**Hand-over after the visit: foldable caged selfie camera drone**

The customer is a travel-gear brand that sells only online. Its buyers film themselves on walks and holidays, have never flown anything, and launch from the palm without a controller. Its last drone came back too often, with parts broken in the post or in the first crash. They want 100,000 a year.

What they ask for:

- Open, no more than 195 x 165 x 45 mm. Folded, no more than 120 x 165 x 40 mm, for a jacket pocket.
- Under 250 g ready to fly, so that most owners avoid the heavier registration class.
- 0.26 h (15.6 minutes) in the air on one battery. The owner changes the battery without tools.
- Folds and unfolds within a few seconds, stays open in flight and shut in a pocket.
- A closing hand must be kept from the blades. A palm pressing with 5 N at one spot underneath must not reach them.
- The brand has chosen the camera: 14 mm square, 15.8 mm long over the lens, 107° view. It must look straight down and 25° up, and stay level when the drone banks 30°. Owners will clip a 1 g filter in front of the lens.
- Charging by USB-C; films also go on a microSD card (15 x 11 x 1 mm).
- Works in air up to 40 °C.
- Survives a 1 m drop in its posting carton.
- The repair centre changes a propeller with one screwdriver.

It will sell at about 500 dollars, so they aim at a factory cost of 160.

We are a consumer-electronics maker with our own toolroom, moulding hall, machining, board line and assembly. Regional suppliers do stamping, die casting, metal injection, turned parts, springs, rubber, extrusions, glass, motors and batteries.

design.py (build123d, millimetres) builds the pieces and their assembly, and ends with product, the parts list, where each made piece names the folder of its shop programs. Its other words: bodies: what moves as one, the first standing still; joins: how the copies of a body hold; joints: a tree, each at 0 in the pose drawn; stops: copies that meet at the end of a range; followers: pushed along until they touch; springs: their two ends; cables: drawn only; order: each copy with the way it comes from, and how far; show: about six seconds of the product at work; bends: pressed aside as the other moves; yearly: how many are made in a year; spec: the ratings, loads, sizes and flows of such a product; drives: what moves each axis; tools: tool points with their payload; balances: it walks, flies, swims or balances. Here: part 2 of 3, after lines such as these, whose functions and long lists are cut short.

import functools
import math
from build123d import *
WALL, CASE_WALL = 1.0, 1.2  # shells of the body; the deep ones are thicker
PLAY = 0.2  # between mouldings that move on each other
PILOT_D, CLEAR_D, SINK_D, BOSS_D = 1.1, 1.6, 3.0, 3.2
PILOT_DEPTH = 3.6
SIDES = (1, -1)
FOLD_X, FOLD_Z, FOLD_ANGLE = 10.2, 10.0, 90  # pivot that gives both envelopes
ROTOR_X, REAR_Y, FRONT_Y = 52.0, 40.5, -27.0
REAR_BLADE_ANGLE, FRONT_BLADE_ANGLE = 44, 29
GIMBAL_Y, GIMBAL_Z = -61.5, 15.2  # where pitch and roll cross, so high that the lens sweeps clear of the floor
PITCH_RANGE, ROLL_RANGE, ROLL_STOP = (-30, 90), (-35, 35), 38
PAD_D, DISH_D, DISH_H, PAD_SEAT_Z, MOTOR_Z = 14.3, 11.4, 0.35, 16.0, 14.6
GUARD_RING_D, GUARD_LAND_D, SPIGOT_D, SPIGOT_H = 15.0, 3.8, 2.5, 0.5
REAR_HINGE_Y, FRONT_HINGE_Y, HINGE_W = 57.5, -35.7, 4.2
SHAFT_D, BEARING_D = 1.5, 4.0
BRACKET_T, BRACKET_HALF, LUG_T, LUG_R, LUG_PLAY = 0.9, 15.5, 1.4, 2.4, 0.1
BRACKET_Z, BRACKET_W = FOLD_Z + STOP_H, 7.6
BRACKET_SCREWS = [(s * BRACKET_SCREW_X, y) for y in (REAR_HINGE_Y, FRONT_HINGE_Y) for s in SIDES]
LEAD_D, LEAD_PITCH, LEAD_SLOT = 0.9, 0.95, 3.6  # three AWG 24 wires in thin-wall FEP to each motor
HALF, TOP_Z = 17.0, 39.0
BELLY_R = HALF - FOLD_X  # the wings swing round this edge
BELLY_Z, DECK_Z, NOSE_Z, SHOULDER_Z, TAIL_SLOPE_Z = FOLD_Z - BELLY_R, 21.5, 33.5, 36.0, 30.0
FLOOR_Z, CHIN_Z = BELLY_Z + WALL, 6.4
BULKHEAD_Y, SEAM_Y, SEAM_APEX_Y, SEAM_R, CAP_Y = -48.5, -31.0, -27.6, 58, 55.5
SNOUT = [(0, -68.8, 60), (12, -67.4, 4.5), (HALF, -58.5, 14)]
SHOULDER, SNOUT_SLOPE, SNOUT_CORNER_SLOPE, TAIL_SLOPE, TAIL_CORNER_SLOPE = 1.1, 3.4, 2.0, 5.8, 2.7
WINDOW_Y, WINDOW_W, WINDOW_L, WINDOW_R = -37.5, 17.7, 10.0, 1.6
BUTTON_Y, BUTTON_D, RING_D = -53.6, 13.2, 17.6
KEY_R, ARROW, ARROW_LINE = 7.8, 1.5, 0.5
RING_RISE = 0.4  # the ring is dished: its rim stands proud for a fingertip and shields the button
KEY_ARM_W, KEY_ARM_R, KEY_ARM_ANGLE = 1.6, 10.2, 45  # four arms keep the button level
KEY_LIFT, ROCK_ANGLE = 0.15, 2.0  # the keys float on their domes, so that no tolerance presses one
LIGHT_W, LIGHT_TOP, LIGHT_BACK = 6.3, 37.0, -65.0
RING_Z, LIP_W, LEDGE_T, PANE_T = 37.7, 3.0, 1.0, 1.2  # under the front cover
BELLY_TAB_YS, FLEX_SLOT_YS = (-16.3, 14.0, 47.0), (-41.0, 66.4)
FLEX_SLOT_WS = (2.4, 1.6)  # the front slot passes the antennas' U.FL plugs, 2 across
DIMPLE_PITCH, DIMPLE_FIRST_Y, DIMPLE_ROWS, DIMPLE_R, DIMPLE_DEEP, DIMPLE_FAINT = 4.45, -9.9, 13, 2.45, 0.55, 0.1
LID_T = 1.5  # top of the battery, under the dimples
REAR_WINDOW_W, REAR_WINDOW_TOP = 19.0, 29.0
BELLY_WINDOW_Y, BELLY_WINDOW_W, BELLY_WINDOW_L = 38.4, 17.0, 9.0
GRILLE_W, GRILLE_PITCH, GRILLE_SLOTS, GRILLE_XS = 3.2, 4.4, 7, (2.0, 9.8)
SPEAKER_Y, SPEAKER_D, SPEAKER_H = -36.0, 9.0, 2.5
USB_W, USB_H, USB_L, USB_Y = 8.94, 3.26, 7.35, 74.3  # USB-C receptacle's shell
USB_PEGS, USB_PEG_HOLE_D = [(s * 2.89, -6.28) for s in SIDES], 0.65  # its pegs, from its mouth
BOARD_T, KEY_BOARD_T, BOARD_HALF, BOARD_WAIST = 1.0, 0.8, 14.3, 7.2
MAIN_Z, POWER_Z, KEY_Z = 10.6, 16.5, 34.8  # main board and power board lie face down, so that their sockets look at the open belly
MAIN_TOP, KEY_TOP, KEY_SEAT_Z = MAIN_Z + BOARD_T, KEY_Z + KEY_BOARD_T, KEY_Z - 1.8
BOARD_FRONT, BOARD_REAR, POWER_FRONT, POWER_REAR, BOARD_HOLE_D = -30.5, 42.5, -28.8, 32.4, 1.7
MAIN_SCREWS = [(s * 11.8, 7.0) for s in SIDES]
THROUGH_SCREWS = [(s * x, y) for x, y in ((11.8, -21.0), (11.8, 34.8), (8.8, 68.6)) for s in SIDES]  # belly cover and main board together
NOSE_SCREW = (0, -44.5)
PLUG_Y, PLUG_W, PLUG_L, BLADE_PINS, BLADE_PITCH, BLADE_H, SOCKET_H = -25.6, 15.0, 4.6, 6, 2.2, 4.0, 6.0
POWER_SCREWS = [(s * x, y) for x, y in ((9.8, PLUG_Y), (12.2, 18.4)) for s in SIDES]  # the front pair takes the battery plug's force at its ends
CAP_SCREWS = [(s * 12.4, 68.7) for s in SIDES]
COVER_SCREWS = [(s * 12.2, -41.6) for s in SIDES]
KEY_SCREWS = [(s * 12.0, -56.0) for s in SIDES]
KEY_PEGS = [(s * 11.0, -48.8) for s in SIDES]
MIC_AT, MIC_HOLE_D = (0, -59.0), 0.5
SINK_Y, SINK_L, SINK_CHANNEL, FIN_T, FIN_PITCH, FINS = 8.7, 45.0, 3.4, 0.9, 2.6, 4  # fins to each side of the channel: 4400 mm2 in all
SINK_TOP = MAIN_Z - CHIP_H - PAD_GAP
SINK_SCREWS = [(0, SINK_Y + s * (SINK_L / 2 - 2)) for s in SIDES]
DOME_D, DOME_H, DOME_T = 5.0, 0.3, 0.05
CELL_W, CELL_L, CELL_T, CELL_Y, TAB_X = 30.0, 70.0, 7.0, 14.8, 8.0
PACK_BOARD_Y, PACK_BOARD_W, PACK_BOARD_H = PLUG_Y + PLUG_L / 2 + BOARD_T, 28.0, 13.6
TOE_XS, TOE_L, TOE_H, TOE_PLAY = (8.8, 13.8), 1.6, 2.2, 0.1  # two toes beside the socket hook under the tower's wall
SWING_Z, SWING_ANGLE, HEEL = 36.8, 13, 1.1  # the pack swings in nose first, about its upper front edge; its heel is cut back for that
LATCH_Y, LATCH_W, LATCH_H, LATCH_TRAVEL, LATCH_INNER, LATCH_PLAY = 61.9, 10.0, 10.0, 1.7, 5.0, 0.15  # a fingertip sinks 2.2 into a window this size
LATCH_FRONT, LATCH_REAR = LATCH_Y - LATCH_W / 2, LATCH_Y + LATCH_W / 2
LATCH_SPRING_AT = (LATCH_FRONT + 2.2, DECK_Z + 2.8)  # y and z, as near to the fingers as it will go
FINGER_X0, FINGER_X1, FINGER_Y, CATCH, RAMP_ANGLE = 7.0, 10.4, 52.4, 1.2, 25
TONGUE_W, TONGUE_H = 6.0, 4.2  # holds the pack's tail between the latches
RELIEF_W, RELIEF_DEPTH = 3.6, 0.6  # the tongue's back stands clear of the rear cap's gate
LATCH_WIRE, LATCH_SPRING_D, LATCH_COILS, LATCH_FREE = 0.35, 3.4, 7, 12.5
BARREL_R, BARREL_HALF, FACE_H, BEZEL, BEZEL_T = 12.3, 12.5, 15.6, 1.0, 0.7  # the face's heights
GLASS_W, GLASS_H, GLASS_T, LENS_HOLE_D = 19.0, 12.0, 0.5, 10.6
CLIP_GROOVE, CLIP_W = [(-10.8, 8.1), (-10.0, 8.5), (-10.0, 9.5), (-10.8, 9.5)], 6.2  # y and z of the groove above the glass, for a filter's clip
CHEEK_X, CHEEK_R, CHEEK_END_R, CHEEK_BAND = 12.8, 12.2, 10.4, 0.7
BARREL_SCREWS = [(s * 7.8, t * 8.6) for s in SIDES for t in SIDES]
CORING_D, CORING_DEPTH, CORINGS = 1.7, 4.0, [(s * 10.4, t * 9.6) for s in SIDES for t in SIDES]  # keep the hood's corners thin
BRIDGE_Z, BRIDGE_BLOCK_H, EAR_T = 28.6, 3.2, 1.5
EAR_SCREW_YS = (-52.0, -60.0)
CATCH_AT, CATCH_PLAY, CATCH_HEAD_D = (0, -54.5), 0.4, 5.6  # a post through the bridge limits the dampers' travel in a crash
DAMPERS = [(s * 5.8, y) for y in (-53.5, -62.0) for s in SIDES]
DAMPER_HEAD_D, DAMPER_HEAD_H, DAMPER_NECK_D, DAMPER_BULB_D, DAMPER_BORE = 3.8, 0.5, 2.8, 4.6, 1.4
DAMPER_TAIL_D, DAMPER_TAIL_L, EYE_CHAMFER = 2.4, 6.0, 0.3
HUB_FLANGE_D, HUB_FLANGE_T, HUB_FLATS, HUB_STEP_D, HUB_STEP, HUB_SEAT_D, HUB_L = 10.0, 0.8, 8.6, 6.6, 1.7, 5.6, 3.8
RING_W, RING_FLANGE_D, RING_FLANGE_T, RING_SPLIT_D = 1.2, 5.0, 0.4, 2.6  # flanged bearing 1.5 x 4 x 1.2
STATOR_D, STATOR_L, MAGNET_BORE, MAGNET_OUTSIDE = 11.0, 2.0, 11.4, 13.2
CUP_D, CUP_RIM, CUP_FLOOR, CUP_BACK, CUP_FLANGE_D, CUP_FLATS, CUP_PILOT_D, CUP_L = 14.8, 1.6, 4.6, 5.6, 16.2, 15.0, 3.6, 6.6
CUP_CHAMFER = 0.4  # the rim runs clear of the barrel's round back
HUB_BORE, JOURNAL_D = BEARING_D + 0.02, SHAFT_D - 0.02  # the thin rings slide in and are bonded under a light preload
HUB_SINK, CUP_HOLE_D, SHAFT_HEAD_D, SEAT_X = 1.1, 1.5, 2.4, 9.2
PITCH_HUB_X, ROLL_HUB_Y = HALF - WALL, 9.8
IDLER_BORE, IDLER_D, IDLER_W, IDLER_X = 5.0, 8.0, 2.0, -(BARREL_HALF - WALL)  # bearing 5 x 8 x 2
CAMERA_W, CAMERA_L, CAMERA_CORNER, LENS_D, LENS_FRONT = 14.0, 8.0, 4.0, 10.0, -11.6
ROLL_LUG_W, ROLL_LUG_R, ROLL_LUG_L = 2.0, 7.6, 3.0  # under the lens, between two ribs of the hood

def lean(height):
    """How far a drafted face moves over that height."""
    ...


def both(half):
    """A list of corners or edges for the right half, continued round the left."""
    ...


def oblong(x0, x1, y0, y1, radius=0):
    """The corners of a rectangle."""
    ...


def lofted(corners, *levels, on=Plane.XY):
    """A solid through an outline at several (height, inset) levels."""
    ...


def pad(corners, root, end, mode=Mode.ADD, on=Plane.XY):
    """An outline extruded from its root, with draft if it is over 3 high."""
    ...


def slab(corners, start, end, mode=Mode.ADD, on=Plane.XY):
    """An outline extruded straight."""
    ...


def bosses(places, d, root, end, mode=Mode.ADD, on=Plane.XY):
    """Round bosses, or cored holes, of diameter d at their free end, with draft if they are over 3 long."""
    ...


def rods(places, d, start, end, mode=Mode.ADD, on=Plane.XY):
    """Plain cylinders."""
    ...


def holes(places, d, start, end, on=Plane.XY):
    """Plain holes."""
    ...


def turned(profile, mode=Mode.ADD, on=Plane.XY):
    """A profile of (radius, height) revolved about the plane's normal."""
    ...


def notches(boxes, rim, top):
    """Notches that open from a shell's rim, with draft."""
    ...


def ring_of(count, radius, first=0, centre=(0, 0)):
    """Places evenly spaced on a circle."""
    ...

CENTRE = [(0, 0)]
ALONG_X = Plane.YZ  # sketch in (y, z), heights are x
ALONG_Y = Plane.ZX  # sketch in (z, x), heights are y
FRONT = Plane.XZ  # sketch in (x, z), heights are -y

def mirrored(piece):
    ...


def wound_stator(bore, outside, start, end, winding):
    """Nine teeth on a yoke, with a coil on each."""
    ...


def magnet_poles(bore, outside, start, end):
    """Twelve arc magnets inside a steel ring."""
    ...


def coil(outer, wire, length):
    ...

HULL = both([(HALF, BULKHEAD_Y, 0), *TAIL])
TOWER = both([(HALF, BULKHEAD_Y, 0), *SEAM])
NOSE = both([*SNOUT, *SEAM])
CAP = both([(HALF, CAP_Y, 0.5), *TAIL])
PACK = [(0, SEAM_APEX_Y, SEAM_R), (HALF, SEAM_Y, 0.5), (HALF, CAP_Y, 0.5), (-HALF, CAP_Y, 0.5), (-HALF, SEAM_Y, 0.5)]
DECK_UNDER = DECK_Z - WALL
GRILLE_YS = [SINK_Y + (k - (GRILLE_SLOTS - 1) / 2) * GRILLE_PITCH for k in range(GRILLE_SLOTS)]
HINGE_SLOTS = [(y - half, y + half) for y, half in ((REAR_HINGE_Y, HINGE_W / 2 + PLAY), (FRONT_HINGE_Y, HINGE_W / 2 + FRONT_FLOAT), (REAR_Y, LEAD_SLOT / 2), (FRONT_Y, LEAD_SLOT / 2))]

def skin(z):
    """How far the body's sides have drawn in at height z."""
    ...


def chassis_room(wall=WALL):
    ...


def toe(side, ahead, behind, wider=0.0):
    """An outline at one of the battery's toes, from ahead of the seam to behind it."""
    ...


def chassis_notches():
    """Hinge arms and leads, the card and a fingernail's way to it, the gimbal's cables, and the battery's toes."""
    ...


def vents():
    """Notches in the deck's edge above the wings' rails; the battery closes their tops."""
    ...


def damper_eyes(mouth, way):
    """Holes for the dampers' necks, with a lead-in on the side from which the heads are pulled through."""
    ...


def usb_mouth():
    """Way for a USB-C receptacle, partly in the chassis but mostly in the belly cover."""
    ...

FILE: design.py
@functools.cache
def make_chassis():
    """Deck under the battery, skirt, tower and the shelf from which the gimbal hangs."""
    bracket_top = BRACKET_Z + BRACKET_T
    feet = ((BRACKET_SCREWS, bracket_top), (POWER_SCREWS, POWER_Z + BOARD_T), (MAIN_SCREWS + THROUGH_SCREWS, MAIN_TOP), ([NOSE_SCREW], MAIN_Z))
    with BuildPart() as chassis:
        add(lofted(HULL, (FOLD_Z, 0), (DECK_Z, [skin(DECK_Z)] * 6 + [-skin(DECK_Z)])))
        add(lofted(TOWER, *((z, [skin(z)] * 4 + [-skin(z)]) for z in (DECK_Z, NOSE_Z - WALL))))
        add(lofted(NOSE, *((z, skin(z)) for z in (NOSE_Z - WALL, NOSE_Z))))
        add(lofted(TOWER, *((z, [WALL + skin(NOSE_Z) + lean(NOSE_Z - z)] * 4 + [WALL + lean(NOSE_Z - z)]) for z in (DECK_Z, NOSE_Z))), mode=Mode.SUBTRACT)
        add(chassis_room(), mode=Mode.SUBTRACT)
        add(chassis_notches(), mode=Mode.SUBTRACT)
        add(vents(), mode=Mode.SUBTRACT)
        usb_mouth()
        # under the deck: bosses for the hinges, the boards and the belly cover
        for places, foot in feet:
            bosses(places, BOSS_D, DECK_UNDER, foot)
        for x, y in MAIN_SCREWS + THROUGH_SCREWS[:4]:
            pad(oblong(x, math.copysign(HALF - 0.6, x), y - 0.55, y + 0.55), DECK_UNDER, FOLD_Z + 3)
        for y in (REAR_HINGE_Y, FRONT_HINGE_Y):  # a beam across the body behind each hinge bracket, which backs its stops
            pad(oblong(0.6 - HALF, HALF - 0.6, y - 0.55, y + 0.55), DECK_UNDER, POWER_Z)
            for side in SIDES:
                pad(oblong(side * (FOLD_X - 1.5), side * (HALF - 0.5), y - 0.7, y + 0.7), DECK_UNDER, bracket_top)
        for places, foot in feet:
            bosses(places, PILOT_D, foot, min(foot + 2 * PILOT_DEPTH, DECK_Z - 0.5), Mode.SUBTRACT)
        # on the deck: the tongue that locates the battery's tail, stops and guides for the latches
        add(lofted(oblong(-TONGUE_W / 2, TONGUE_W / 2, FINGER_Y, CAP_Y - HEEL - 0.1), (DECK_Z, 0), (DECK_Z + TONGUE_H - 1, lean(TONGUE_H)), (DECK_Z + TONGUE_H, (0.4, 0.8, 0.1, 0.8))))
        pad(oblong(-RELIEF_W / 2, RELIEF_W / 2, CAP_Y - HEEL - RELIEF_DEPTH, CAP_Y), DECK_Z + TONGUE_H, DECK_Z, Mode.SUBTRACT)
        for y in (LATCH_Y, LATCH_REAR - 2):
            pad(oblong(LATCH_TRAVEL - LATCH_INNER, LATCH_INNER - LATCH_TRAVEL, y - CASE_WALL / 2, y + CASE_WALL / 2), DECK_Z, DECK_Z + LATCH_H - 1)
        for side in SIDES:
            slab(oblong(side * 3.8, side * 9.0, LATCH_REAR + LATCH_PLAY, LATCH_REAR + WALL), DECK_Z, DECK_Z + 2.8)
        slab(oblong(-PLUG_W / 2 - PLAY, PLUG_W / 2 + PLAY, PLUG_Y - PLUG_L / 2 - PLAY, PLUG_Y + PLUG_L / 2 + PLAY), DECK_UNDER, DECK_Z, Mode.SUBTRACT)
        for y, width in zip(FLEX_SLOT_YS, FLEX_SLOT_WS):
            slab(oblong(-3.4, 3.4, y - width / 2, y + width / 2, 0.5), DECK_UNDER, DECK_Z, Mode.SUBTRACT)
        holes(CAP_SCREWS, CLEAR_D, DECK_UNDER, DECK_Z)
        # in the tower: hollow stands for the front cover, tied to the wall
        bosses(COVER_SCREWS, SINK_D + 2, DECK_Z, KEY_Z)
        for x, y in COVER_SCREWS:
            pad(oblong(x, math.copysign(HALF - 0.6, x), y - 0.8, y + 0.8), DECK_Z, NOSE_Z - WALL)
        bosses(COVER_SCREWS, SINK_D, DECK_UNDER, KEY_Z - WALL, Mode.SUBTRACT)
        holes(COVER_SCREWS, CLEAR_D, NOSE_Z, KEY_Z)
        # on the shelf: stands for the key board, eyes for the dampers; under it the post that catches the gimbal
        rods(KEY_SCREWS, SINK_D + 2, NOSE_Z, KEY_Z)
        rods(KEY_PEGS, 2.6, NOSE_Z, KEY_Z)
        rods(KEY_PEGS, 1.3, KEY_Z, KEY_TOP)
        holes(KEY_SCREWS, SINK_D, NOSE_Z - WALL, KEY_SEAT_Z)
        holes(KEY_SCREWS, CLEAR_D, KEY_SEAT_Z, KEY_Z)
        damper_eyes(NOSE_Z - WALL, 1)
        bosses([CATCH_AT], BOSS_D, NOSE_Z - WALL, BRIDGE_Z - CATCH_PLAY)
        bosses([CATCH_AT], PILOT_D, BRIDGE_Z - CATCH_PLAY, NOSE_Z - WALL / 2 - 0.2, Mode.SUBTRACT)
    return chassis.part


def belly_form(wall=0.0):
    """The belly, rounded about the wings' pivots and bevelled under the tail."""
    top = FOLD_Z + bool(wall)
    edges = lambda corner, tail, z: both([-1, corner + wall + lean(FOLD_Z - z), tail + wall + lean(FOLD_Z - z)]) + [wall + lean(FOLD_Z - z)]
    with BuildPart() as form:
        add(lofted(HULL, (BELLY_Z + wall, edges(1.6, 2.4, BELLY_Z)), (CHIN_Z + wall / 2, edges(0, 0, CHIN_Z)), (top, edges(0, 0, FOLD_Z))))
        half, floor = HALF - wall, BELLY_Z + wall
        slab([(-half, floor - 1e-9, BELLY_R - wall), (half, floor - 1e-9, BELLY_R - wall), (half, FOLD_Z + 2, 0), (-half, FOLD_Z + 2, 0)], -90, 90, Mode.INTERSECT, FRONT)
    return form.part


BELLY_SCREWS = [*THROUGH_SCREWS, NOSE_SCREW]
SPEAKER_HOLES = [(0, SPEAKER_Y), *ring_of(6, 2.4, centre=(0, SPEAKER_Y))]


def belly_window(more=0.0):
    return oblong(-BELLY_WINDOW_W / 2 - more, BELLY_WINDOW_W / 2 + more, BELLY_WINDOW_Y - BELLY_WINDOW_L / 2 - more, BELLY_WINDOW_Y + BELLY_WINDOW_L / 2 + more, 2 + more)


@functools.cache
def make_belly_cover():
    """All of it."""
    tabs = [(s * (BOARD_HALF + 0.4), y) for s in SIDES for y in BELLY_TAB_YS]
    with BuildPart() as room:
        add(belly_form(WALL))
        bosses(BELLY_SCREWS, SINK_D + 2, BELLY_Z, MAIN_Z, Mode.SUBTRACT)
        pad(oblong(-1, 1, BULKHEAD_Y, NOSE_SCREW[1]), BELLY_Z, FOLD_Z - 1, Mode.SUBTRACT)
        for x, y in tabs:
            pad(oblong(x, math.copysign(HALF, x), y - 2, y + 2), CHIN_Z - 1, FOLD_Z + 2, Mode.SUBTRACT)
    with BuildPart() as belly:
        add(belly_form())
        add(room.part, mode=Mode.SUBTRACT)
        rods(BELLY_SCREWS, SINK_D + 1.6, FOLD_Z, MAIN_Z)
        for side in SIDES:
            for ys in HINGE_SLOTS:
                slab(oblong(side * (FOLD_X - PLAY), side * (HALF + 1), *ys), 0, FOLD_Z, Mode.SUBTRACT)
            for y in GRILLE_YS:
                slab(oblong(*(side * x for x in GRILLE_XS), y - GRILLE_W / 2, y + GRILLE_W / 2, 0.8), BELLY_Z, FLOOR_Z, Mode.SUBTRACT)
        for x, y in tabs:  # they line the cover up inside the chassis
            slab(oblong(x + math.copysign(0.1, x), math.copysign(HALF - WALL - 0.1, x), y - 1.9, y + 1.9), FOLD_Z, FOLD_Z + 1.5)
        usb_mouth()
        bosses(SINK_SCREWS, BOSS_D - 0.1, FLOOR_Z, SINK_TOP - FIN_T)  # they stand in the sink's channel
        bosses(SINK_SCREWS, PILOT_D, SINK_TOP - FIN_T, FLOOR_Z - 0.1, Mode.SUBTRACT)
        slab(belly_window(1.1), FLOOR_Z, BELLY_Z + PANE_T + LEDGE_T)  # ledge behind the sensors' window
        slab(belly_window(0.1), BELLY_Z, BELLY_Z + PANE_T, Mode.SUBTRACT)
        slab(belly_window(-1), FLOOR_Z, CHIN_Z, Mode.SUBTRACT)
        rods([(0, SPEAKER_Y)], SPEAKER_D + 2, FLOOR_Z, FLOOR_Z + 1.2)
        holes([(0, SPEAKER_Y)], SPEAKER_D + PLAY, FLOOR_Z, FLOOR_Z + 1.2)
        holes(SPEAKER_HOLES, 1.2, BELLY_Z, FLOOR_Z)
        bosses(BELLY_SCREWS, SINK_D, BELLY_Z - 1, MAIN_Z - WALL, Mode.SUBTRACT)
        holes(BELLY_SCREWS, CLEAR_D, CHIN_Z, MAIN_Z)
    return belly.part


def make_belly_window():
    with BuildPart() as pane:
        slab(belly_window(), BELLY_Z, BELLY_Z + PANE_T)
    return pane.part


def cover_form(wall=0.0):
    """The front cover: a steep shoulder at the sides, a longer slope at the nose."""
    share = 1 - 0.7 * wall / (TOP_Z - SHOULDER_Z)
    crown = both([s * share + skin(TOP_Z) + wall for s in (SNOUT_SLOPE, SNOUT_CORNER_SLOPE, SHOULDER, 0)])
    return lofted(NOSE, (NOSE_Z - bool(wall), skin(NOSE_Z - bool(wall)) + wall), (SHOULDER_Z - 0.4 * wall, skin(SHOULDER_Z) + wall), (TOP_Z - wall, crown))


def display_window(more=0.0):
    return oblong(-WINDOW_W / 2 - more, WINDOW_W / 2 + more, WINDOW_Y - WINDOW_L / 2 - more, WINDOW_Y + WINDOW_L / 2 + more, WINDOW_R + more)


def light_notch():
    return notches([oblong(-LIGHT_W / 2 - 0.1, LIGHT_W / 2 + 0.1, SNOUT[0][1] - 1, LIGHT_BACK)], NOSE_Z, LIGHT_TOP)[0]


@functools.cache
def make_front_cover():
    under = TOP_Z - WALL
    with BuildPart() as cover:
        add(cover_form())
        add(cover_form(WALL), mode=Mode.SUBTRACT)
        slab(display_window(1), TOP_Z - PANE_T - LEDGE_T, under)
        for side in SIDES:  # these keep the mode ring from turning
            slab(oblong(side * (LIP_W / 2 + PLAY), side * (LIP_W / 2 + PLAY + WALL), BUTTON_Y + RING_D / 2, WINDOW_Y - WINDOW_L / 2 - 0.5), under - LEDGE_T, under)
            peg = Rot(0, 0, KEY_ARM_ANGLE) * Pos(KEY_ARM_R - 0.4, -KEY_ARM_W / 2 - PLAY - WALL / 2)  # and these the button
            rods([(side * peg.position.X, BUTTON_Y + peg.position.Y)], WALL, under - LEDGE_T, under)
        slab(display_window(0.1), TOP_Z - PANE_T, TOP_Z, Mode.SUBTRACT)
        slab(display_window(-0.9), under - 2, under, Mode.SUBTRACT)
        holes([(0, BUTTON_Y)], RING_D + 2 * PLAY, under - 1, TOP_Z)
        add(light_notch(), mode=Mode.SUBTRACT)
        bosses(COVER_SCREWS, BOSS_D, under + 0.1, KEY_Z)
        bosses(KEY_SCREWS, BOSS_D, under + 0.1, KEY_TOP)
        bosses(COVER_SCREWS, PILOT_D, KEY_Z, TOP_Z - 0.6, Mode.SUBTRACT)
        bosses(KEY_SCREWS, PILOT_D, KEY_TOP, TOP_Z - 0.5, Mode.SUBTRACT)
    return cover.part


def make_display_window():
    with BuildPart() as pane:
        slab(display_window(), TOP_Z - PANE_T, TOP_Z)
    return pane.part


def make_light_guide():
    with BuildPart() as guide:
        pad(oblong(-LIGHT_W / 2, LIGHT_W / 2, SNOUT[0][1] - 1, LIGHT_BACK), NOSE_Z, LIGHT_TOP - 0.1)
        add(cover_form(), mode=Mode.INTERSECT)
        slab(oblong(-LIGHT_W / 2 - 1.4, LIGHT_W / 2 + 1.4, LIGHT_BACK - 1.6, LIGHT_BACK), NOSE_Z, NOSE_Z + 2)  # ears behind the cover
    return guide.part


def make_button():
    """Built about its axis. Four arms pass under the mode ring and stop under the cover; only its dome stops it going down, so the switch always closes."""
    rim, ring = KEY_TOP + 0.7, RING_D / 2 + 2 * PLAY
    arm = [(BUTTON_D / 2 - 0.8, rim), (KEY_ARM_R, rim), (KEY_ARM_R, TOP_Z - WALL - KEY_LIFT), (ring, TOP_Z - WALL - KEY_LIFT), (ring, RING_Z - 0.4), (BUTTON_D / 2 - 0.8, RING_Z - 0.4)]
    with BuildPart() as button:
        turned([(0, TOP_Z), (BUTTON_D / 2 - 0.3, TOP_Z), (BUTTON_D / 2, TOP_Z - 0.3), (BUTTON_D / 2, rim), (BUTTON_D / 2 - WALL, rim), (BUTTON_D / 2 - WALL, TOP_Z - WALL), (0, TOP_Z - WALL)])
        rods(CENTRE, 1.6, KEY_TOP + DOME_H, TOP_Z - WALL)
        for k in range(4):
            slab(arm, -KEY_ARM_W / 2, KEY_ARM_W / 2, on=FRONT.rotated((0, 0, 90 * k)))
    return button.part


def make_mode_ring():
    """Rocks on two feet, onto a switch under each arrow."""
    bore, top = BUTTON_D / 2 + PLAY, TOP_Z + RING_RISE
    tail, tip = KEY_R - 0.7, KEY_R + 0.7
    chevron = [(tail, ARROW / 2), (tail, ARROW / 2 - 0.35), (tip - ARROW_LINE, 0), (tail, 0.35 - ARROW / 2), (tail, -ARROW / 2), (tip, 0)]
    with BuildPart() as ring:
        turned([(bore, RING_Z), (RING_D / 2, RING_Z), (RING_D / 2, top - 0.15), (RING_D / 2 - 0.15, top), (bore + 0.15, TOP_Z), (bore, TOP_Z - 0.15)])
        for side in SIDES:
            slab(oblong(-0.6, 0.6, side * (bore + 0.2), side * (RING_D / 2 - 0.2)), KEY_TOP, RING_Z)
            slab(oblong(-LIP_W / 2, LIP_W / 2, side * (RING_D / 2 - 1), side * (RING_D / 2 + 0.8)), TOP_Z - 2 * WALL, TOP_Z - WALL - KEY_LIFT)
            rods([(side * KEY_R, 0)], 1.4, KEY_TOP + DOME_H, RING_Z)
            slab([(side * x, side * y) for x, y in chevron], TOP_Z - 0.1, top, Mode.SUBTRACT)
    return ring.part


def heel(z):
    """How far the battery's tail is cut back, and the cap's foot stands forward, at height z."""
    return HEEL * max(TAIL_SLOPE_Z - z, 0) / (TAIL_SLOPE_Z - DECK_Z)


def cap_form(wall=0.0):
    """The rear cap: its tail slopes from low down, its shoulders like the battery's."""
    def level(z, height):
        slope, shoulder = max(z - TAIL_SLOPE_Z, 0) / (TOP_Z - TAIL_SLOPE_Z), max(z - SHOULDER_Z, 0) / (TOP_Z - SHOULDER_Z)
        return height, [v + skin(z) + wall for v in both([SHOULDER * shoulder, TAIL_CORNER_SLOPE * slope, TAIL_SLOPE * slope]) + [0 if wall else -heel(z)]]
    rim = DECK_Z - bool(wall)
    return lofted(CAP, level(rim, rim), level(TAIL_SLOPE_Z, TAIL_SLOPE_Z - 0.3 * wall), level(SHOULDER_Z, SHOULDER_Z - 0.3 * wall), level(TOP_Z - 0.7 * wall, TOP_Z - wall))


LATCH_Z = DECK_Z + 0.05
LATCH_TOP = LATCH_Z + LATCH_H
FINGER_WAY = (FINGER_X0 - LATCH_TRAVEL - 0.3, FINGER_X1 + 0.3)
FINGER_Z, RAMP_W = DECK_Z + WALL + 0.1, CATCH + 0.4
FINGER_TOP = FINGER_Z + 0.4 + RAMP_W / math.tan(math.radians(RAMP_ANGLE))


def cap_notches():
    """Sensors' window, latch fingers, and each latch's tunnel, whose roof and walls run on without a step into its window."""
    return (notches([oblong(-REAR_WINDOW_W / 2, REAR_WINDOW_W / 2, 71.5, 76)], DECK_Z, REAR_WINDOW_TOP)
            + notches([oblong(s * (LATCH_INNER - LATCH_TRAVEL - 0.3), s * (HALF + 1), LATCH_FRONT - 0.05, LATCH_REAR + 0.05) for s in SIDES], DECK_Z, LATCH_TOP + LATCH_PLAY)
            + notches([oblong(s * FINGER_WAY[0], s * FINGER_WAY[1], CAP_Y - 2, CAP_Y + 2) for s in SIDES], DECK_Z, FINGER_TOP + LATCH_PLAY))


@functools.cache
def make_rear_cap():
    with BuildPart() as room:
        add(cap_form(CASE_WALL))
        bosses(CAP_SCREWS, BOSS_D, TOP_Z, DECK_Z - 1, Mode.SUBTRACT)
        for side, (x, y) in zip(SIDES, CAP_SCREWS):  # back wall and roof ribs of the latch's tunnel
            pad(oblong(side * 9.3, side * HALF, LATCH_REAR - PLAY, LATCH_REAR + 1.3), TOP_Z, DECK_Z - 1, Mode.SUBTRACT)
            pad(oblong(x, side * HALF, LATCH_REAR, y + 1.2), TOP_Z, DECK_Z - 1, Mode.SUBTRACT)
            for rib_y in (LATCH_Y - 2.5, LATCH_Y + 2.5):
                pad(oblong(side * 11.5, side * HALF, rib_y - 0.45, rib_y + 0.45), TOP_Z, LATCH_TOP, Mode.SUBTRACT)
    with BuildPart() as cap:
        add(cap_form())
        add(room.part, mode=Mode.SUBTRACT)
        add(cap_notches(), mode=Mode.SUBTRACT)
        bosses(CAP_SCREWS, PILOT_D, DECK_Z, DECK_Z + PILOT_DEPTH + 0.4, Mode.SUBTRACT)
    return cap.part


def make_rear_window():
    with BuildPart() as pane:
        add(lofted(CAP, *((z, skin(z)) for z in (DECK_Z, REAR_WINDOW_TOP - 0.1))))
        add(lofted(CAP, *((z, PANE_T + skin(z)) for z in (DECK_Z, REAR_WINDOW_TOP))), mode=Mode.SUBTRACT)
        add(notches([oblong(0.1 - REAR_WINDOW_W / 2, REAR_WINDOW_W / 2 - 0.1, 70, 76)], DECK_Z, REAR_WINDOW_TOP), mode=Mode.INTERSECT)
    return pane.part


@functools.cache
def make_right_latch():
    """Pinched in, its finger leaves the battery's base."""
    lug_top, post = LATCH_TOP + 1.2, FINGER_X1 - CATCH - 0.1
    shoulder = HALF - CASE_WALL - skin(lug_top)
    with BuildPart() as latch:
        pad(oblong(LATCH_INNER, HALF + 1, LATCH_FRONT, LATCH_REAR, 0.4), LATCH_Z, LATCH_TOP)
        add(cap_form(), mode=Mode.INTERSECT)
        slab(oblong(shoulder - 1.2, shoulder, LATCH_Y - 1.5, LATCH_Y + 1.5), LATCH_TOP, lug_top)
        pad(oblong(LATCH_INNER + WALL, shoulder, LATCH_FRONT + WALL, LATCH_REAR - WALL, 0.6), LATCH_Z, LATCH_TOP - WALL, Mode.SUBTRACT)
        add(lofted(oblong(FINGER_X0, post, FINGER_Y, LATCH_FRONT + 0.5), (LATCH_Z, 0), (FINGER_Z, 0)))
        add(lofted(oblong(FINGER_X0, FINGER_X1, FINGER_Y, LATCH_FRONT + 0.5), (FINGER_Z, 0), (FINGER_Z + 0.4, 0), (FINGER_TOP, (0.1, RAMP_W, 0, 0.1))))
        rods([LATCH_SPRING_AT], LATCH_SPRING_D - 2 * LATCH_WIRE - PLAY, LATCH_INNER + 0.5, LATCH_INNER - 1.6, on=ALONG_X)
    return latch.part


def make_left_latch():
    return mirrored(make_right_latch())


def make_latch_spring():
    return coil(LATCH_SPRING_D, LATCH_WIRE, 2 * LATCH_INNER)


# ================================================================ battery
PACK_Z = DECK_Z + WALL


def pack_form(wall=0.0):
    def level(z):
        shoulder = SHOULDER * max(z - SHOULDER_Z, 0) / (TOP_Z - SHOULDER_Z)
        return z, [skin(z) + wall + v for v in (0, shoulder, heel(PACK_Z) - PLAY if wall else heel(z), shoulder, 0)]
    return lofted(PACK, *(level(z) for z in (PACK_Z - bool(wall), TAIL_SLOPE_Z, SHOULDER_Z, TOP_Z - LID_T * wall / CASE_WALL)))


def dimples():
    """A honeycomb of shallow spherical dimples that fades toward the tail and the sides, in three sets whose members don't touch."""
    sets = ([], [], [])
    for row in range(DIMPLE_ROWS):
        count = 4 if row == 0 else 6 - row % 2
        for k in range(count):
            column = k - (count - 1) / 2
            fade = min(1, (DIMPLE_ROWS - row) / (DIMPLE_ROWS - 4)) * (0.45 if abs(column) > 2.2 else 1)
            depth = max(DIMPLE_DEEP * fade, DIMPLE_FAINT)
            radius = (DIMPLE_R ** 2 + depth ** 2) / (2 * depth)
            rim = -math.degrees(math.acos(1.15 * DIMPLE_R / radius))
            centre = (column * DIMPLE_PITCH, DIMPLE_FIRST_Y + row * DIMPLE_PITCH * math.sin(math.radians(60)), TOP_Z - depth + radius)
            sets[round(2 * column) % 3].append(Solid.make_sphere(radius, Plane(centre), -90, rim))
    return sets


def socket_way():
    """The socket stands in the pack's lower front edge, so that it can swing onto the blades."""
    return oblong(-PLUG_W / 2 - 0.1, PLUG_W / 2 + 0.1, SEAM_Y, PLUG_Y + PLUG_L / 2 + 0.1)


def pack_notches():
    """For the latches' fingers, the deck's tongue, the socket and the base's toes."""
    return (notches([oblong(s * FINGER_WAY[0], s * FINGER_WAY[1], CAP_Y - 3, CAP_Y + 1) for s in SIDES], PACK_Z, FINGER_TOP + 0.4)
            + notches([oblong(-TONGUE_W / 2 - PLAY, TONGUE_W / 2 + PLAY, CAP_Y - 3, CAP_Y + 1)], PACK_Z, DECK_Z + TONGUE_H + PLAY)
            + notches([socket_way()], PACK_Z, DECK_Z + SOCKET_H + PLAY) + notches([toe(s, 1, 2, 0.1) for s in SIDES], PACK_Z, DECK_Z + TOE_H))


@functools.cache
def make_battery_case():
    with BuildPart() as case:
        add(pack_form())
        add(pack_form(CASE_WALL), mode=Mode.SUBTRACT)
        add(pack_notches(), mode=Mode.SUBTRACT)
        for cups in dimples():
            add(cups, mode=Mode.SUBTRACT, clean=False)
    return case.part


def make_battery_base():
    inner, slot_y = HALF - CASE_WALL - skin(PACK_Z + 3) - 0.05, FINGER_Y - 1.2  # the tail swings back by nearly this much as it rises
    with BuildPart() as base:
        add(lofted(PACK, *((z, [skin(z) + v for v in (0, 0, HEEL, 0, 0)]) for z in (DECK_Z, PACK_Z))))
        pad(oblong(-inner, inner, slot_y - 1.1, slot_y - 0.1), PACK_Z, PACK_Z + TONGUE_H)  # wall between the latches and the cells
        slab(oblong(-TONGUE_W / 2 - 0.1, TONGUE_W / 2 + 0.1, slot_y, CAP_Y), DECK_Z, PACK_Z, Mode.SUBTRACT)
        for side in SIDES:
            add(lofted(toe(side, TOE_L, 3), (DECK_Z, 0), (DECK_Z + TOE_H - 0.8, 0), (DECK_Z + TOE_H, (0.5, 0, 0, 0))))
            slab(oblong(side * (inner - WALL), side * inner, slot_y - PLAY, CAP_Y - HEEL - CASE_WALL - PLAY), PACK_Z, PACK_Z + 2.9)
            slab(oblong(side * FINGER_WAY[0], side * (FINGER_X1 - CATCH), slot_y, CAP_Y), DECK_Z, PACK_Z, Mode.SUBTRACT)
            slab(oblong(side * (PACK_BOARD_W / 2 - 1.2), side * inner, PACK_BOARD_Y - BOARD_T - 1.1, PACK_BOARD_Y + 1.1), PACK_Z, PACK_Z + 2.9)
        slab(oblong(-PACK_BOARD_W / 2 - 0.1, PACK_BOARD_W / 2 + 0.1, PACK_BOARD_Y - BOARD_T - 0.1, PACK_BOARD_Y + 0.1), PACK_Z, PACK_Z + 3, Mode.SUBTRACT)
        slab(socket_way(), DECK_Z, PACK_Z, Mode.SUBTRACT)
    return base.part

def make_cell():
    """Pouch cell about its middle, with two tabs toward -y."""
    reach = PACK_BOARD_Y - CELL_Y
    with BuildPart() as cell:
        slab(oblong(-CELL_W / 2, CELL_W / 2, -CELL_T / 2, CELL_T / 2, 1.5), -CELL_L / 2, CELL_L / 2, on=FRONT)
        for side in SIDES:
            slab(oblong(side * (TAB_X - 2.5), side * (TAB_X + 2.5), reach, -CELL_L / 2), -0.1, 0.1)
            slab(oblong(side * (TAB_X - 2.5), side * (TAB_X + 2.5), reach, reach + 0.2), -1.5, 1.5)
    return cell.part


BLADE_XS = [(k - (BLADE_PINS - 1) / 2) * BLADE_PITCH for k in range(BLADE_PINS)]


def make_battery_plug():
    """Six blades on a block that stands on the power board."""
    block = DECK_Z - 0.1 - POWER_Z - BOARD_T
    with BuildPart() as plug:
        slab(oblong(-PLUG_W / 2, PLUG_W / 2, -PLUG_L / 2, PLUG_L / 2), 0, block)
        for x in BLADE_XS:
            slab([(-1.4, block), (1.4, block), (1.4, block + BLADE_H, 0.8), (-1.4, block + BLADE_H, 0.8)], x - 0.25, x + 0.25, on=ALONG_X)
    return plug.part


def make_battery_socket():
    """Its slots are open below and in front."""
    with BuildPart() as socket:
        slab(oblong(-PLUG_W / 2, PLUG_W / 2, -PLUG_L / 2, PLUG_L / 2), 0, SOCKET_H)
        for x in BLADE_XS:
            slab(oblong(x - 0.27, x + 0.27, -PLUG_L / 2, 1.7), 0, BLADE_H + 0.3, Mode.SUBTRACT)
    return socket.part


# ================================================================ boards and what they carry
LEAD_CLEAR = LEAD_SLOT / 2 + 0.5  # the main board is cut back where the motors' leads rise past it
MAIN_OUTLINE = both([(BOARD_WAIST, BOARD_FRONT, 1), (BOARD_WAIST, FRONT_Y + LEAD_CLEAR, 1), (BOARD_HALF, FRONT_Y + LEAD_CLEAR, 1), (BOARD_HALF, REAR_Y - LEAD_CLEAR, 1), (BOARD_WAIST, REAR_Y - LEAD_CLEAR, 1),
                     (BOARD_WAIST, BOARD_REAR, 0.8), (5.2, BOARD_REAR, 0.8), (5.2, 65.5, 1), (11.2, 65.5, 1), (11.2, 72.9, 1.5)])
POWER_OUTLINE = both([(BOARD_HALF, POWER_FRONT, 1), *((x, y + dy, 0.8) for _, y in (THROUGH_SCREWS[0], MAIN_SCREWS[0]) for x, dy in ((BOARD_HALF, -2.1), (9.6, -2.1), (9.6, 2.1), (BOARD_HALF, 2.1))), (BOARD_HALF, POWER_REAR, 1)])
KEY_OUTLINE = both([(9.5, -64.6, 1), (BOARD_HALF, -58.5, 2), (BOARD_HALF, -44.6, 1), (9.2, -44.6, 1), (8, -43.3, 1)])
PACK_OUTLINE = oblong(-PACK_BOARD_W / 2, PACK_BOARD_W / 2, 0, PACK_BOARD_H, 0.8)
MAIN_HOLES = MAIN_SCREWS + THROUGH_SCREWS


def bare_board(outline, thickness, places=()):
    with BuildPart() as board:
        slab(outline, 0, thickness)
        if places:
            holes(places, BOARD_HOLE_D, 0, thickness)
    return board.part


def make_main_board():
    with BuildPart() as board:
        add(bare_board(MAIN_OUTLINE, BOARD_T, MAIN_HOLES))
        holes([(x, USB_Y + y) for x, y in USB_PEGS], USB_PEG_HOLE_D, 0, BOARD_T)
    return board.part


def make_power_board():
    return bare_board(POWER_OUTLINE, BOARD_T, POWER_SCREWS)


def make_key_board():
    with BuildPart() as board:
        add(bare_board(KEY_OUTLINE, KEY_BOARD_T, KEY_SCREWS + KEY_PEGS))
        holes([MIC_AT], MIC_HOLE_D, 0, KEY_BOARD_T)
    return board.part


def make_protection_board():
    return bare_board(PACK_OUTLINE, BOARD_T)


def sink_section():
    """The heat sink's profile, from the tips of its fins: a base with fins to each side of a channel for the belly's bosses."""
    top = SINK_TOP - FLOOR_Z
    base, points = top - FIN_T, []
    for k in range(FINS):
        x = SINK_CHANNEL / 2 + k * FIN_PITCH
        points += [(x, base), (x, 0), (x + FIN_T, 0), (x + FIN_T, base if k < FINS - 1 else top)]
    return both(points)


def make_heat_sink():
    """Built along x; it lies lengthwise in the belly, its fins on the grille."""
    with BuildPart() as sink:
        slab(sink_section(), -SINK_L / 2, SINK_L / 2, on=ALONG_X)
        holes([(y - SINK_Y, x) for x, y in SINK_SCREWS], CLEAR_D, 0, SINK_TOP)
    return sink.part


def tile(width, length, height, radius=0):
    """A flat bought part that stands on z = 0."""
    with BuildPart() as part:
        slab(oblong(-width / 2, width / 2, -length / 2, length / 2, radius), 0, height)
    return part.part


def make_usb_socket():
    """USB-C receptacle: mouth 8.34 x 2.56 at y = 0, with its tongue and two pegs."""
    with BuildPart() as socket:
        slab(oblong(-USB_W / 2, USB_W / 2, 0, USB_H, 1.2), 0, USB_L, on=FRONT)
        rods(USB_PEGS, 0.5, -0.6, 0)
        slab(oblong(-4.17, 4.17, USB_H / 2 - 1.28, USB_H / 2 + 1.28, 1.1), 0, 6.2, Mode.SUBTRACT, FRONT)
        slab(oblong(-3.35, 3.35, USB_H / 2 - 0.35, USB_H / 2 + 0.35), 1.7, 6.2, on=FRONT)
    return socket.part


def make_dome_switch():
    with BuildPart() as dome:
        turned([(0, DOME_H), (0.8, DOME_H), (DOME_D / 2, DOME_T), (DOME_D / 2, 0), (DOME_D / 2 - 0.2, 0), (0.8, DOME_H - DOME_T), (0, DOME_H - DOME_T)])
    return dome.part


def make_speaker():
    with BuildPart() as speaker:
        turned([(0, 0.5), (SPEAKER_D / 2 - 0.8, 0.5), (SPEAKER_D / 2 - 0.8, 0), (SPEAKER_D / 2, 0), (SPEAKER_D / 2, 1.6), (2.8, 1.6), (2.8, SPEAKER_H), (0, SPEAKER_H)])
    return speaker.part


def sensor_pair(width, height, depth, lens_d):
    """A camera and a time-of-flight sensor on one carrier, looking along +z."""
    with BuildPart() as module:
        slab(oblong(-width / 2, width / 2, -height / 2, height / 2, 0.5), 0, depth - 1.2)
        rods([(-width / 4, 0)], lens_d, depth - 1.2, depth)
        holes([(-width / 4, 0)], lens_d / 2, depth - 0.3, depth)
        slab(oblong(width / 4 - 2.4, width / 4 + 2.4, -1.25, 1.25), depth - 1.2, depth)
        holes([(width / 4 + s * 1.2, 0) for s in SIDES], 1.1, depth - 0.3, depth)
    return module.part


# ================================================================ gimbal
def double_d(d, flats, start, end, mode=Mode.ADD, on=Plane.XY):
    """A round with two flats, which face along the sketch's y."""
    with BuildSketch(on.offset(start)) as face:
        Circle(d / 2)
        Rectangle(d + 1, flats, mode=Mode.INTERSECT)
    extrude(face.sketch, amount=end - start, dir=on.z_dir, mode=mode)


def make_stator_hub():
    """Carries a stator outside and two bearings inside; its flats key it in its seat."""
    with BuildPart() as hub:
        turned([(RING_FLANGE_D / 2 + 0.1, 0), (HUB_FLANGE_D / 2, 0), (HUB_FLANGE_D / 2, HUB_FLANGE_T), (HUB_STEP_D / 2, HUB_FLANGE_T), (HUB_STEP_D / 2, HUB_STEP), (HUB_SEAT_D / 2, HUB_STEP),
                (HUB_SEAT_D / 2, HUB_L - 0.2), (HUB_SEAT_D / 2 - 0.2, HUB_L), (HUB_BORE / 2, HUB_L), (HUB_BORE / 2, HUB_SINK), (RING_FLANGE_D / 2 + 0.1, HUB_SINK)])
        double_d(HUB_FLANGE_D + 1, HUB_FLATS, 0, HUB_L, Mode.INTERSECT)
    return hub.part


def make_rotor_cup():
    """Carries a magnet ring; the flats of its flange drive the barrel or the camera."""
    with BuildPart() as cup:
        turned([(CUP_HOLE_D / 2, CUP_FLOOR), (MAGNET_OUTSIDE / 2, CUP_FLOOR), (MAGNET_OUTSIDE / 2, CUP_RIM + 0.2), (MAGNET_OUTSIDE / 2 + 0.2, CUP_RIM),
                (CUP_D / 2 - CUP_CHAMFER, CUP_RIM), (CUP_D / 2, CUP_RIM + CUP_CHAMFER), (CUP_D / 2, CUP_FLOOR),
                (CUP_FLANGE_D / 2, CUP_FLOOR), (CUP_FLANGE_D / 2, CUP_BACK), (CUP_PILOT_D / 2, CUP_BACK), (CUP_PILOT_D / 2, CUP_L), (CUP_HOLE_D / 2, CUP_L)])
        double_d(CUP_FLANGE_D + 1, CUP_FLATS, 0, CUP_L, Mode.INTERSECT)
    return cup.part


SHAFT_NECK = HUB_SINK - RING_FLANGE_T
SHAFT_TOP = SHAFT_NECK - 0.4  # sunk into the hub, clear of what the hub is bonded to


def make_gimbal_shaft():
    with BuildPart() as shaft:
        turned([(0, SHAFT_TOP), (SHAFT_HEAD_D / 2, SHAFT_TOP), (SHAFT_HEAD_D / 2, SHAFT_NECK), (JOURNAL_D / 2, SHAFT_NECK), (JOURNAL_D / 2, CUP_L - 0.15), (JOURNAL_D / 2 - 0.15, CUP_L), (0, CUP_L)])
    return shaft.part


def tube(bore, outside, length):
    with BuildPart() as ring:
        turned([(bore / 2, 0), (outside / 2, 0), (outside / 2, length), (bore / 2, length)])
    return ring.part


def make_flanged_ring():
    """Outer ring of a flanged bearing, the flange on z = 0."""
    with BuildPart() as ring:
        turned([(RING_SPLIT_D / 2 + 0.05, 0), (RING_FLANGE_D / 2, 0), (RING_FLANGE_D / 2, RING_FLANGE_T), (BEARING_D / 2, RING_FLANGE_T), (BEARING_D / 2, RING_W), (RING_SPLIT_D / 2 + 0.05, RING_W)])
    return ring.part


def make_gimbal_stator():
    """Wound stator on a flexible ring that carries two Hall sensors."""
    with BuildPart() as stator:
        wound_stator(HUB_SEAT_D + 0.03, STATOR_D, HUB_STEP, HUB_STEP + STATOR_L, 0.45)
        turned([(HUB_STEP_D / 2 + 0.1, HUB_STEP - 0.75), (STATOR_D / 2 + 0.8, HUB_STEP - 0.75), (STATOR_D / 2 + 0.8, HUB_STEP - 0.45), (HUB_STEP_D / 2 + 0.1, HUB_STEP - 0.45)])
        for x, y in ring_of(1, STATOR_D / 2 + 0.2, 20) + ring_of(1, STATOR_D / 2 + 0.2, 100):
            slab(oblong(x - 0.4, x + 0.4, y - 0.4, y + 0.4), HUB_STEP - 0.45, HUB_STEP - 0.25)
    return stator.part


def make_gimbal_magnets():
    with BuildPart() as ring:
        magnet_poles(MAGNET_BORE, MAGNET_OUTSIDE - 0.03, CUP_RIM + 0.1, HUB_STEP + STATOR_L + 0.3)
    return ring.part


def barrel_form(way, wall=0.0):
    """Half of the barrel: round behind (way 1), drawn out to a flat face in front (way -1)."""
    r, half, face = BARREL_R - wall, BARREL_HALF - wall, FACE_H / 2 - 0.65 * wall
    with BuildPart() as form:
        if way > 0:
            rods(CENTRE, 2 * r, -half, half, on=ALONG_X)
        else:
            slab([(1, r + lean(1)), (-3, r - lean(3), 9), (-r, face, 1.5), (-r, -face, 1.5), (-3, lean(3) - r, 9), (1, -r - lean(1))], -half, half, on=ALONG_X)
        pad(oblong(-20, 20, -half, half), -way * 0.5 * bool(wall), way * (BARREL_R + 1), Mode.INTERSECT, ALONG_Y)
    return form.part


def barrel_half(way, room):
    """Shell with its halves of the seats for the pitch cup's flange and the idler bearing."""
    inner = BARREL_HALF - WALL
    add(barrel_form(way))
    add(room, mode=Mode.SUBTRACT)
    slab(oblong(-BARREL_HALF - 1, BARREL_HALF + 1, -way * 2, 0), -20, 20, Mode.SUBTRACT)
    holes(CENTRE, CUP_D + 0.1, inner - 1, BARREL_HALF, ALONG_X)
    double_d(CUP_FLANGE_D + 0.1, CUP_FLATS + 0.1, PITCH_HUB_X - CUP_BACK - 0.05, PITCH_HUB_X - CUP_FLOOR + 0.05, Mode.SUBTRACT, ALONG_X)
    holes(CENTRE, CUP_D - 2, SEAT_X - 0.1, inner, ALONG_X)
    holes(CENTRE, IDLER_D + 0.05, IDLER_X, 0.1 - SEAT_X, ALONG_X)
    holes(CENTRE, IDLER_D - 1, -BARREL_HALF, IDLER_X, ALONG_X)


BARREL_SCREW_PLACES = [(z, x) for x, z in BARREL_SCREWS]


def barrel_room(way, boss_d):
    """The hollow of a half, less the blocks for the seats and the screws' bosses."""
    far = way * (BARREL_R + 1)
    with BuildPart() as room:
        add(barrel_form(way, CASE_WALL))
        pad(oblong(-BARREL_R, BARREL_R, SEAT_X - lean(far), BARREL_HALF), far, -way * 0.5, Mode.SUBTRACT, ALONG_Y)
        pad(oblong(-IDLER_D / 2 - 1.2, IDLER_D / 2 + 1.2, -BARREL_HALF, lean(far) + IDLER_X + IDLER_W), far, -way * 0.5, Mode.SUBTRACT, ALONG_Y)
        for z, x in BARREL_SCREW_PLACES:
            r, up, out = boss_d / 2 + lean(far), math.copysign(1, z), math.copysign(1, x)
            corner = oblong(z - up * r, up * (BARREL_R + 1), x - out * r, out * (BARREL_HALF + 1), r)
            pad(corner, far, -way * 0.5, Mode.SUBTRACT, ALONG_Y)
    return room.part


@functools.cache
def make_barrel_back():
    with BuildPart() as room:
        add(barrel_room(1, SINK_D + 1.8))
        rods(CENTRE, HUB_FLANGE_D + 2, ROLL_HUB_Y - HUB_FLANGE_T, BARREL_R, Mode.SUBTRACT, ALONG_Y)
    with BuildPart() as back:
        barrel_half(1, room.part)
        double_d(HUB_FLANGE_D + 0.1, HUB_FLATS + 0.1, -ROLL_HUB_Y, 1 - ROLL_HUB_Y, Mode.SUBTRACT, FRONT)
        holes(CENTRE, HUB_STEP_D, ROLL_HUB_Y, BARREL_R - 1.5, ALONG_Y)
        bosses(BARREL_SCREW_PLACES, SINK_D - 0.2, BARREL_R, WALL, Mode.SUBTRACT, ALONG_Y)
        holes(BARREL_SCREW_PLACES, CLEAR_D, 0, WALL, ALONG_Y)
    return back.part


CAMERA_BACK = CUP_BACK - ROLL_HUB_Y
CAMERA_FRONT = CAMERA_BACK + CAMERA_L


def glass_outline(more=0.0):
    return oblong(-GLASS_W / 2 - more, GLASS_W / 2 + more, -GLASS_H / 2 - more, GLASS_H / 2 + more, 2.5 + more)


@functools.cache
def make_camera_hood():
    with BuildPart() as room:
        add(barrel_room(-1, BOSS_D))
        for side in SIDES:  # ribs that stop the camera's lug
            rib = oblong(side * ROLL_LUG_W / 2, side * (ROLL_LUG_W / 2 + WALL), -BARREL_R - 1, -LENS_D / 2 - 1)
            pad(rib, BARREL_R, CAMERA_FRONT + 0.8, Mode.SUBTRACT, FRONT.rotated((0, -side * ROLL_STOP, 0)))
    with BuildPart() as hood:
        barrel_half(-1, room.part)
        add(lofted(glass_outline(BEZEL), (BARREL_R - 0.2, 0), (BARREL_R + BEZEL_T, 0.4), on=FRONT))
        slab(glass_outline(0.1), BARREL_R + BEZEL_T - GLASS_T, BARREL_R + BEZEL_T, Mode.SUBTRACT, FRONT)
        holes(CENTRE, LENS_HOLE_D, BARREL_R - 2, BARREL_R + 1, FRONT)
        for side in SIDES:  # a filter's clip snaps in above and below the glass
            slab([(y, side * z) for y, z in CLIP_GROOVE][::side], -CLIP_W / 2, CLIP_W / 2, Mode.SUBTRACT, ALONG_X)
        bosses(BARREL_SCREW_PLACES, PILOT_D, 0, -1.5 * PILOT_DEPTH, Mode.SUBTRACT, ALONG_Y)
        bosses([(z, x) for x, z in CORINGS], CORING_D, 0, -CORING_DEPTH, Mode.SUBTRACT, ALONG_Y)
    return hood.part


def make_cover_glass():
    with BuildPart() as glass:
        slab(glass_outline(), BARREL_R + BEZEL_T - GLASS_T, BARREL_R + BEZEL_T, on=FRONT)
    return glass.part


def make_camera():
    """Sensor housing and lens; two ears on its back take the flats of the roll cup, and a lug under the lens ends its roll."""
    back = CAMERA_BACK
    with BuildPart() as camera:
        slab(oblong(-CAMERA_W / 2, CAMERA_W / 2, -CAMERA_W / 2, CAMERA_W / 2, CAMERA_CORNER), back, CAMERA_FRONT, on=FRONT)
        slab(oblong(-ROLL_LUG_W / 2, ROLL_LUG_W / 2, -ROLL_LUG_R, -LENS_D / 2), CAMERA_FRONT - 1, CAMERA_FRONT + ROLL_LUG_L, on=FRONT)
        turned([(0, 0), (LENS_D / 2 + 0.5, 0), (LENS_D / 2 + 0.5, 7), (LENS_D / 2, 7), (LENS_D / 2, -LENS_FRONT), (4, -LENS_FRONT), (3, -LENS_FRONT - 0.7), (1.8, -LENS_FRONT - 0.35), (0, -LENS_FRONT - 0.2)], on=FRONT)
        for side in SIDES:
            slab(oblong(-2, 2, side * 6, side * (CUP_FLATS / 2 + 0.75)), back, back + 1, on=FRONT)
            slab(oblong(-2, 2, side * (CUP_FLATS / 2 + 0.05), side * (CUP_FLATS / 2 + 0.75)), back - 0.8, back, on=FRONT)
        holes(CENTRE, CUP_PILOT_D + 0.05, back, back + CUP_L - CUP_BACK + 0.2, FRONT)
    return camera.part


EAR_SCREWS = [(y - GIMBAL_Y, BRIDGE_Z + BRIDGE_BLOCK_H / 2 - GIMBAL_Z) for y in EAR_SCREW_YS]
EAR_HALF, EAR_TOP = 2.0, BRIDGE_Z + BRIDGE_BLOCK_H + 0.2
EAR_YS = (EAR_SCREW_YS[1] - EAR_HALF, EAR_SCREW_YS[0] + EAR_HALF)


def cheek_room(wall):
    slope = (CHEEK_R - CHEEK_END_R) / (HALF - CHEEK_X)
    with BuildPart() as room:
        turned([(0, CHEEK_X - 1), (CHEEK_R - 1.1 * wall + slope, CHEEK_X - 1), (CHEEK_END_R - 1.1 * wall + slope * wall, HALF - wall), (0, HALF - wall)], on=ALONG_X)
    return room.part


def cheek_notch():
    return lofted(oblong(CHEEK_END_R - 2, CHEEK_R + 1, -1, 1), (CHEEK_X - 0.5, 0), (CHEEK_X + 2.4, 0), on=ALONG_X)


def cheek(wall):
    """A conical cup with a raised rim on the right, with an ear that fits on the bridge's spigots and a notch for a cable at its back."""
    front, rear, top = EAR_YS[0] - GIMBAL_Y, EAR_YS[1] - GIMBAL_Y, EAR_TOP - GIMBAL_Z
    turned([(0, CHEEK_X), (CHEEK_R, CHEEK_X), (CHEEK_R, CHEEK_X + CHEEK_BAND), (CHEEK_R - 0.3, CHEEK_X + CHEEK_BAND), (CHEEK_END_R + 0.15, HALF - 0.35), (CHEEK_END_R - 0.35, HALF), (0, HALF)], on=ALONG_X)
    slab([(-3, 8), (rear, 3), (rear, top, 1.6), (front, top, 1.6)], CHEEK_X, CHEEK_X + EAR_T, on=ALONG_X)
    add(cheek_room(wall), mode=Mode.SUBTRACT)
    add(cheek_notch(), mode=Mode.SUBTRACT)
    holes(EAR_SCREWS, CLEAR_D, CHEEK_X, HALF, ALONG_X)
    holes(EAR_SCREWS, SPIGOT_D + 0.1, CHEEK_X, CHEEK_X + SPIGOT_H + 0.1, ALONG_X)


def make_motor_cheek():
    with BuildPart() as part:
        cheek(WALL)
        rods(CENTRE, HUB_FLANGE_D + 2, PITCH_HUB_X - HUB_FLANGE_T, PITCH_HUB_X, on=ALONG_X)
        double_d(HUB_FLANGE_D + 0.1, HUB_FLATS + 0.1, PITCH_HUB_X - 1, PITCH_HUB_X, Mode.SUBTRACT, ALONG_X)
    return part.part


def make_idler_cheek():
    """Its trunnion is hollow and slit, so that the camera's cable can be laid in."""
    seat, r = -IDLER_X, (IDLER_BORE - 0.1) / 2
    with BuildPart() as part:
        cheek(CASE_WALL)
        bosses(CENTRE, IDLER_BORE + 1, HALF - CASE_WALL, seat + 0.3, on=ALONG_X)
        turned([(0, seat + 0.3), (r, seat + 0.3), (r, seat - IDLER_W + 0.3), (r - 0.3, seat - IDLER_W), (0, seat - IDLER_W)], on=ALONG_X)
        bosses(CENTRE, IDLER_BORE - 2.2, seat - IDLER_W, HALF - CASE_WALL, Mode.SUBTRACT, ALONG_X)
        pad(oblong(0, IDLER_BORE, -0.8, 0.8), seat - IDLER_W, HALF - CASE_WALL, Mode.SUBTRACT, ALONG_X)
    return mirrored(part.part)


def make_gimbal_bridge():
    """Joins the cheeks above the barrel and hangs on the dampers."""
    front, rear = EAR_YS
    block_x, gap = CHEEK_X - BRIDGE_BLOCK_H, (front + 2 * EAR_HALF, rear - 2 * EAR_HALF)
    screws = [(y, BRIDGE_Z + BRIDGE_BLOCK_H / 2) for y in EAR_SCREW_YS]
    with BuildPart() as bridge:
        slab(both([(8.8, DAMPERS[2][1] - 3, 2), (8.8, front, 0.5), (CHEEK_X, front, 0), (CHEEK_X, gap[0], 0), (block_x, gap[0], 0), (block_x, gap[1], 0), (CHEEK_X, gap[1], 0), (CHEEK_X, rear, 0)]), BRIDGE_Z, BRIDGE_Z + WALL)
        for side in SIDES:
            for y in EAR_SCREW_YS:
                slab(oblong(side * block_x, side * CHEEK_X, y - EAR_HALF, y + EAR_HALF), BRIDGE_Z + WALL, BRIDGE_Z + BRIDGE_BLOCK_H)
            rods(screws, SPIGOT_D, side * CHEEK_X, side * (CHEEK_X + SPIGOT_H), on=ALONG_X)
            holes(screws, PILOT_D, side * block_x, side * (CHEEK_X + SPIGOT_H), ALONG_X)
        damper_eyes(BRIDGE_Z + WALL, -1)
        holes([CATCH_AT], BOSS_D + 2 * CATCH_PLAY + 0.1, BRIDGE_Z, BRIDGE_Z + WALL)
    return bridge.part


def make_damper(tail=0.0):
    """A bulb between two necks, about its middle. It is moulded with a tail on each head, by which the head is pulled through its eye and which is then cut off."""
    bulb = (NOSE_Z - WALL - BRIDGE_Z - WALL) / 2
    head = bulb + WALL
    end = head + DAMPER_HEAD_H
    half = [(DAMPER_BULB_D / 2, 0.5), (DAMPER_HEAD_D / 2, bulb), (DAMPER_NECK_D / 2, bulb), (DAMPER_NECK_D / 2, head), (DAMPER_HEAD_D / 2, head), (DAMPER_HEAD_D / 2, head + 0.2),
            (DAMPER_TAIL_D / 2, end), *([(DAMPER_TAIL_D / 2, end + tail)] if tail else []), (DAMPER_BORE / 2, end + tail)]
    with BuildPart() as damper:
        turned([*half, *((r, -z) for r, z in half[::-1])])
    return damper.part


# ================================================================ places
UP, DOWN, RIGHT, LEFT, AHEAD, BEHIND = [0, 0, 1], [0, 0, -1], [1, 0, 0], [-1, 0, 0], [0, -1, 0], [0, 1, 0]
FLIP, FACE_DOWN = Rot(180, 0, 0), Rot(0, 180, 0)
ROTORS = [  # name, side, y, angle of a blade's tip, hand seen from above
    ("right rear rotor", 1, REAR_Y, REAR_BLADE_ANGLE, -1), ("right front rotor", 1, FRONT_Y, FRONT_BLADE_ANGLE, 1),
    ("left rear rotor", -1, REAR_Y, -REAR_BLADE_ANGLE, 1), ("left front rotor", -1, FRONT_Y, -FRONT_BLADE_ANGLE, -1)]
STATORS = [Pos(s * ROTOR_X, y, MOTOR_Z) * Rot(0, 0, 90 - 90 * s) for _, s, y, _, _ in ROTORS]
BELLS = [Pos(s * ROTOR_X, y, MOTOR_Z) * Rot(0, 0, angle) for _, s, y, angle, _ in ROTORS]
GIMBAL = Pos(0, GIMBAL_Y, GIMBAL_Z)
DRIVES = [Location(Plane((PITCH_HUB_X, GIMBAL_Y, GIMBAL_Z), x_dir=AHEAD, z_dir=LEFT)), Location(Plane((0, GIMBAL_Y + ROLL_HUB_Y, GIMBAL_Z), x_dir=RIGHT, z_dir=AHEAD))]
DRIVE_BEARINGS = [drive * place for drive in DRIVES for place in (Pos(0, 0, SHAFT_NECK), Pos(0, 0, HUB_L + RING_FLANGE_T) * FLIP)]
IDLER = Location(Plane((IDLER_X, GIMBAL_Y, GIMBAL_Z), z_dir=RIGHT))
CELL_ZS = [PACK_Z + 0.05 + CELL_T / 2 + k * (CELL_T + 0.05) for k in (0, 1)]
SENSOR_Y, SENSOR_Z, SENSOR_H = 68.0, DECK_Z + 3.5, 7.0
ANTENNA_Y, ANTENNA_Z = -35.8, 26.5


def facing(point, way):
    return Location(Plane(point, z_dir=way))


def on_both(places):
    return [(s * x, y) for s in SIDES for x, y in places]
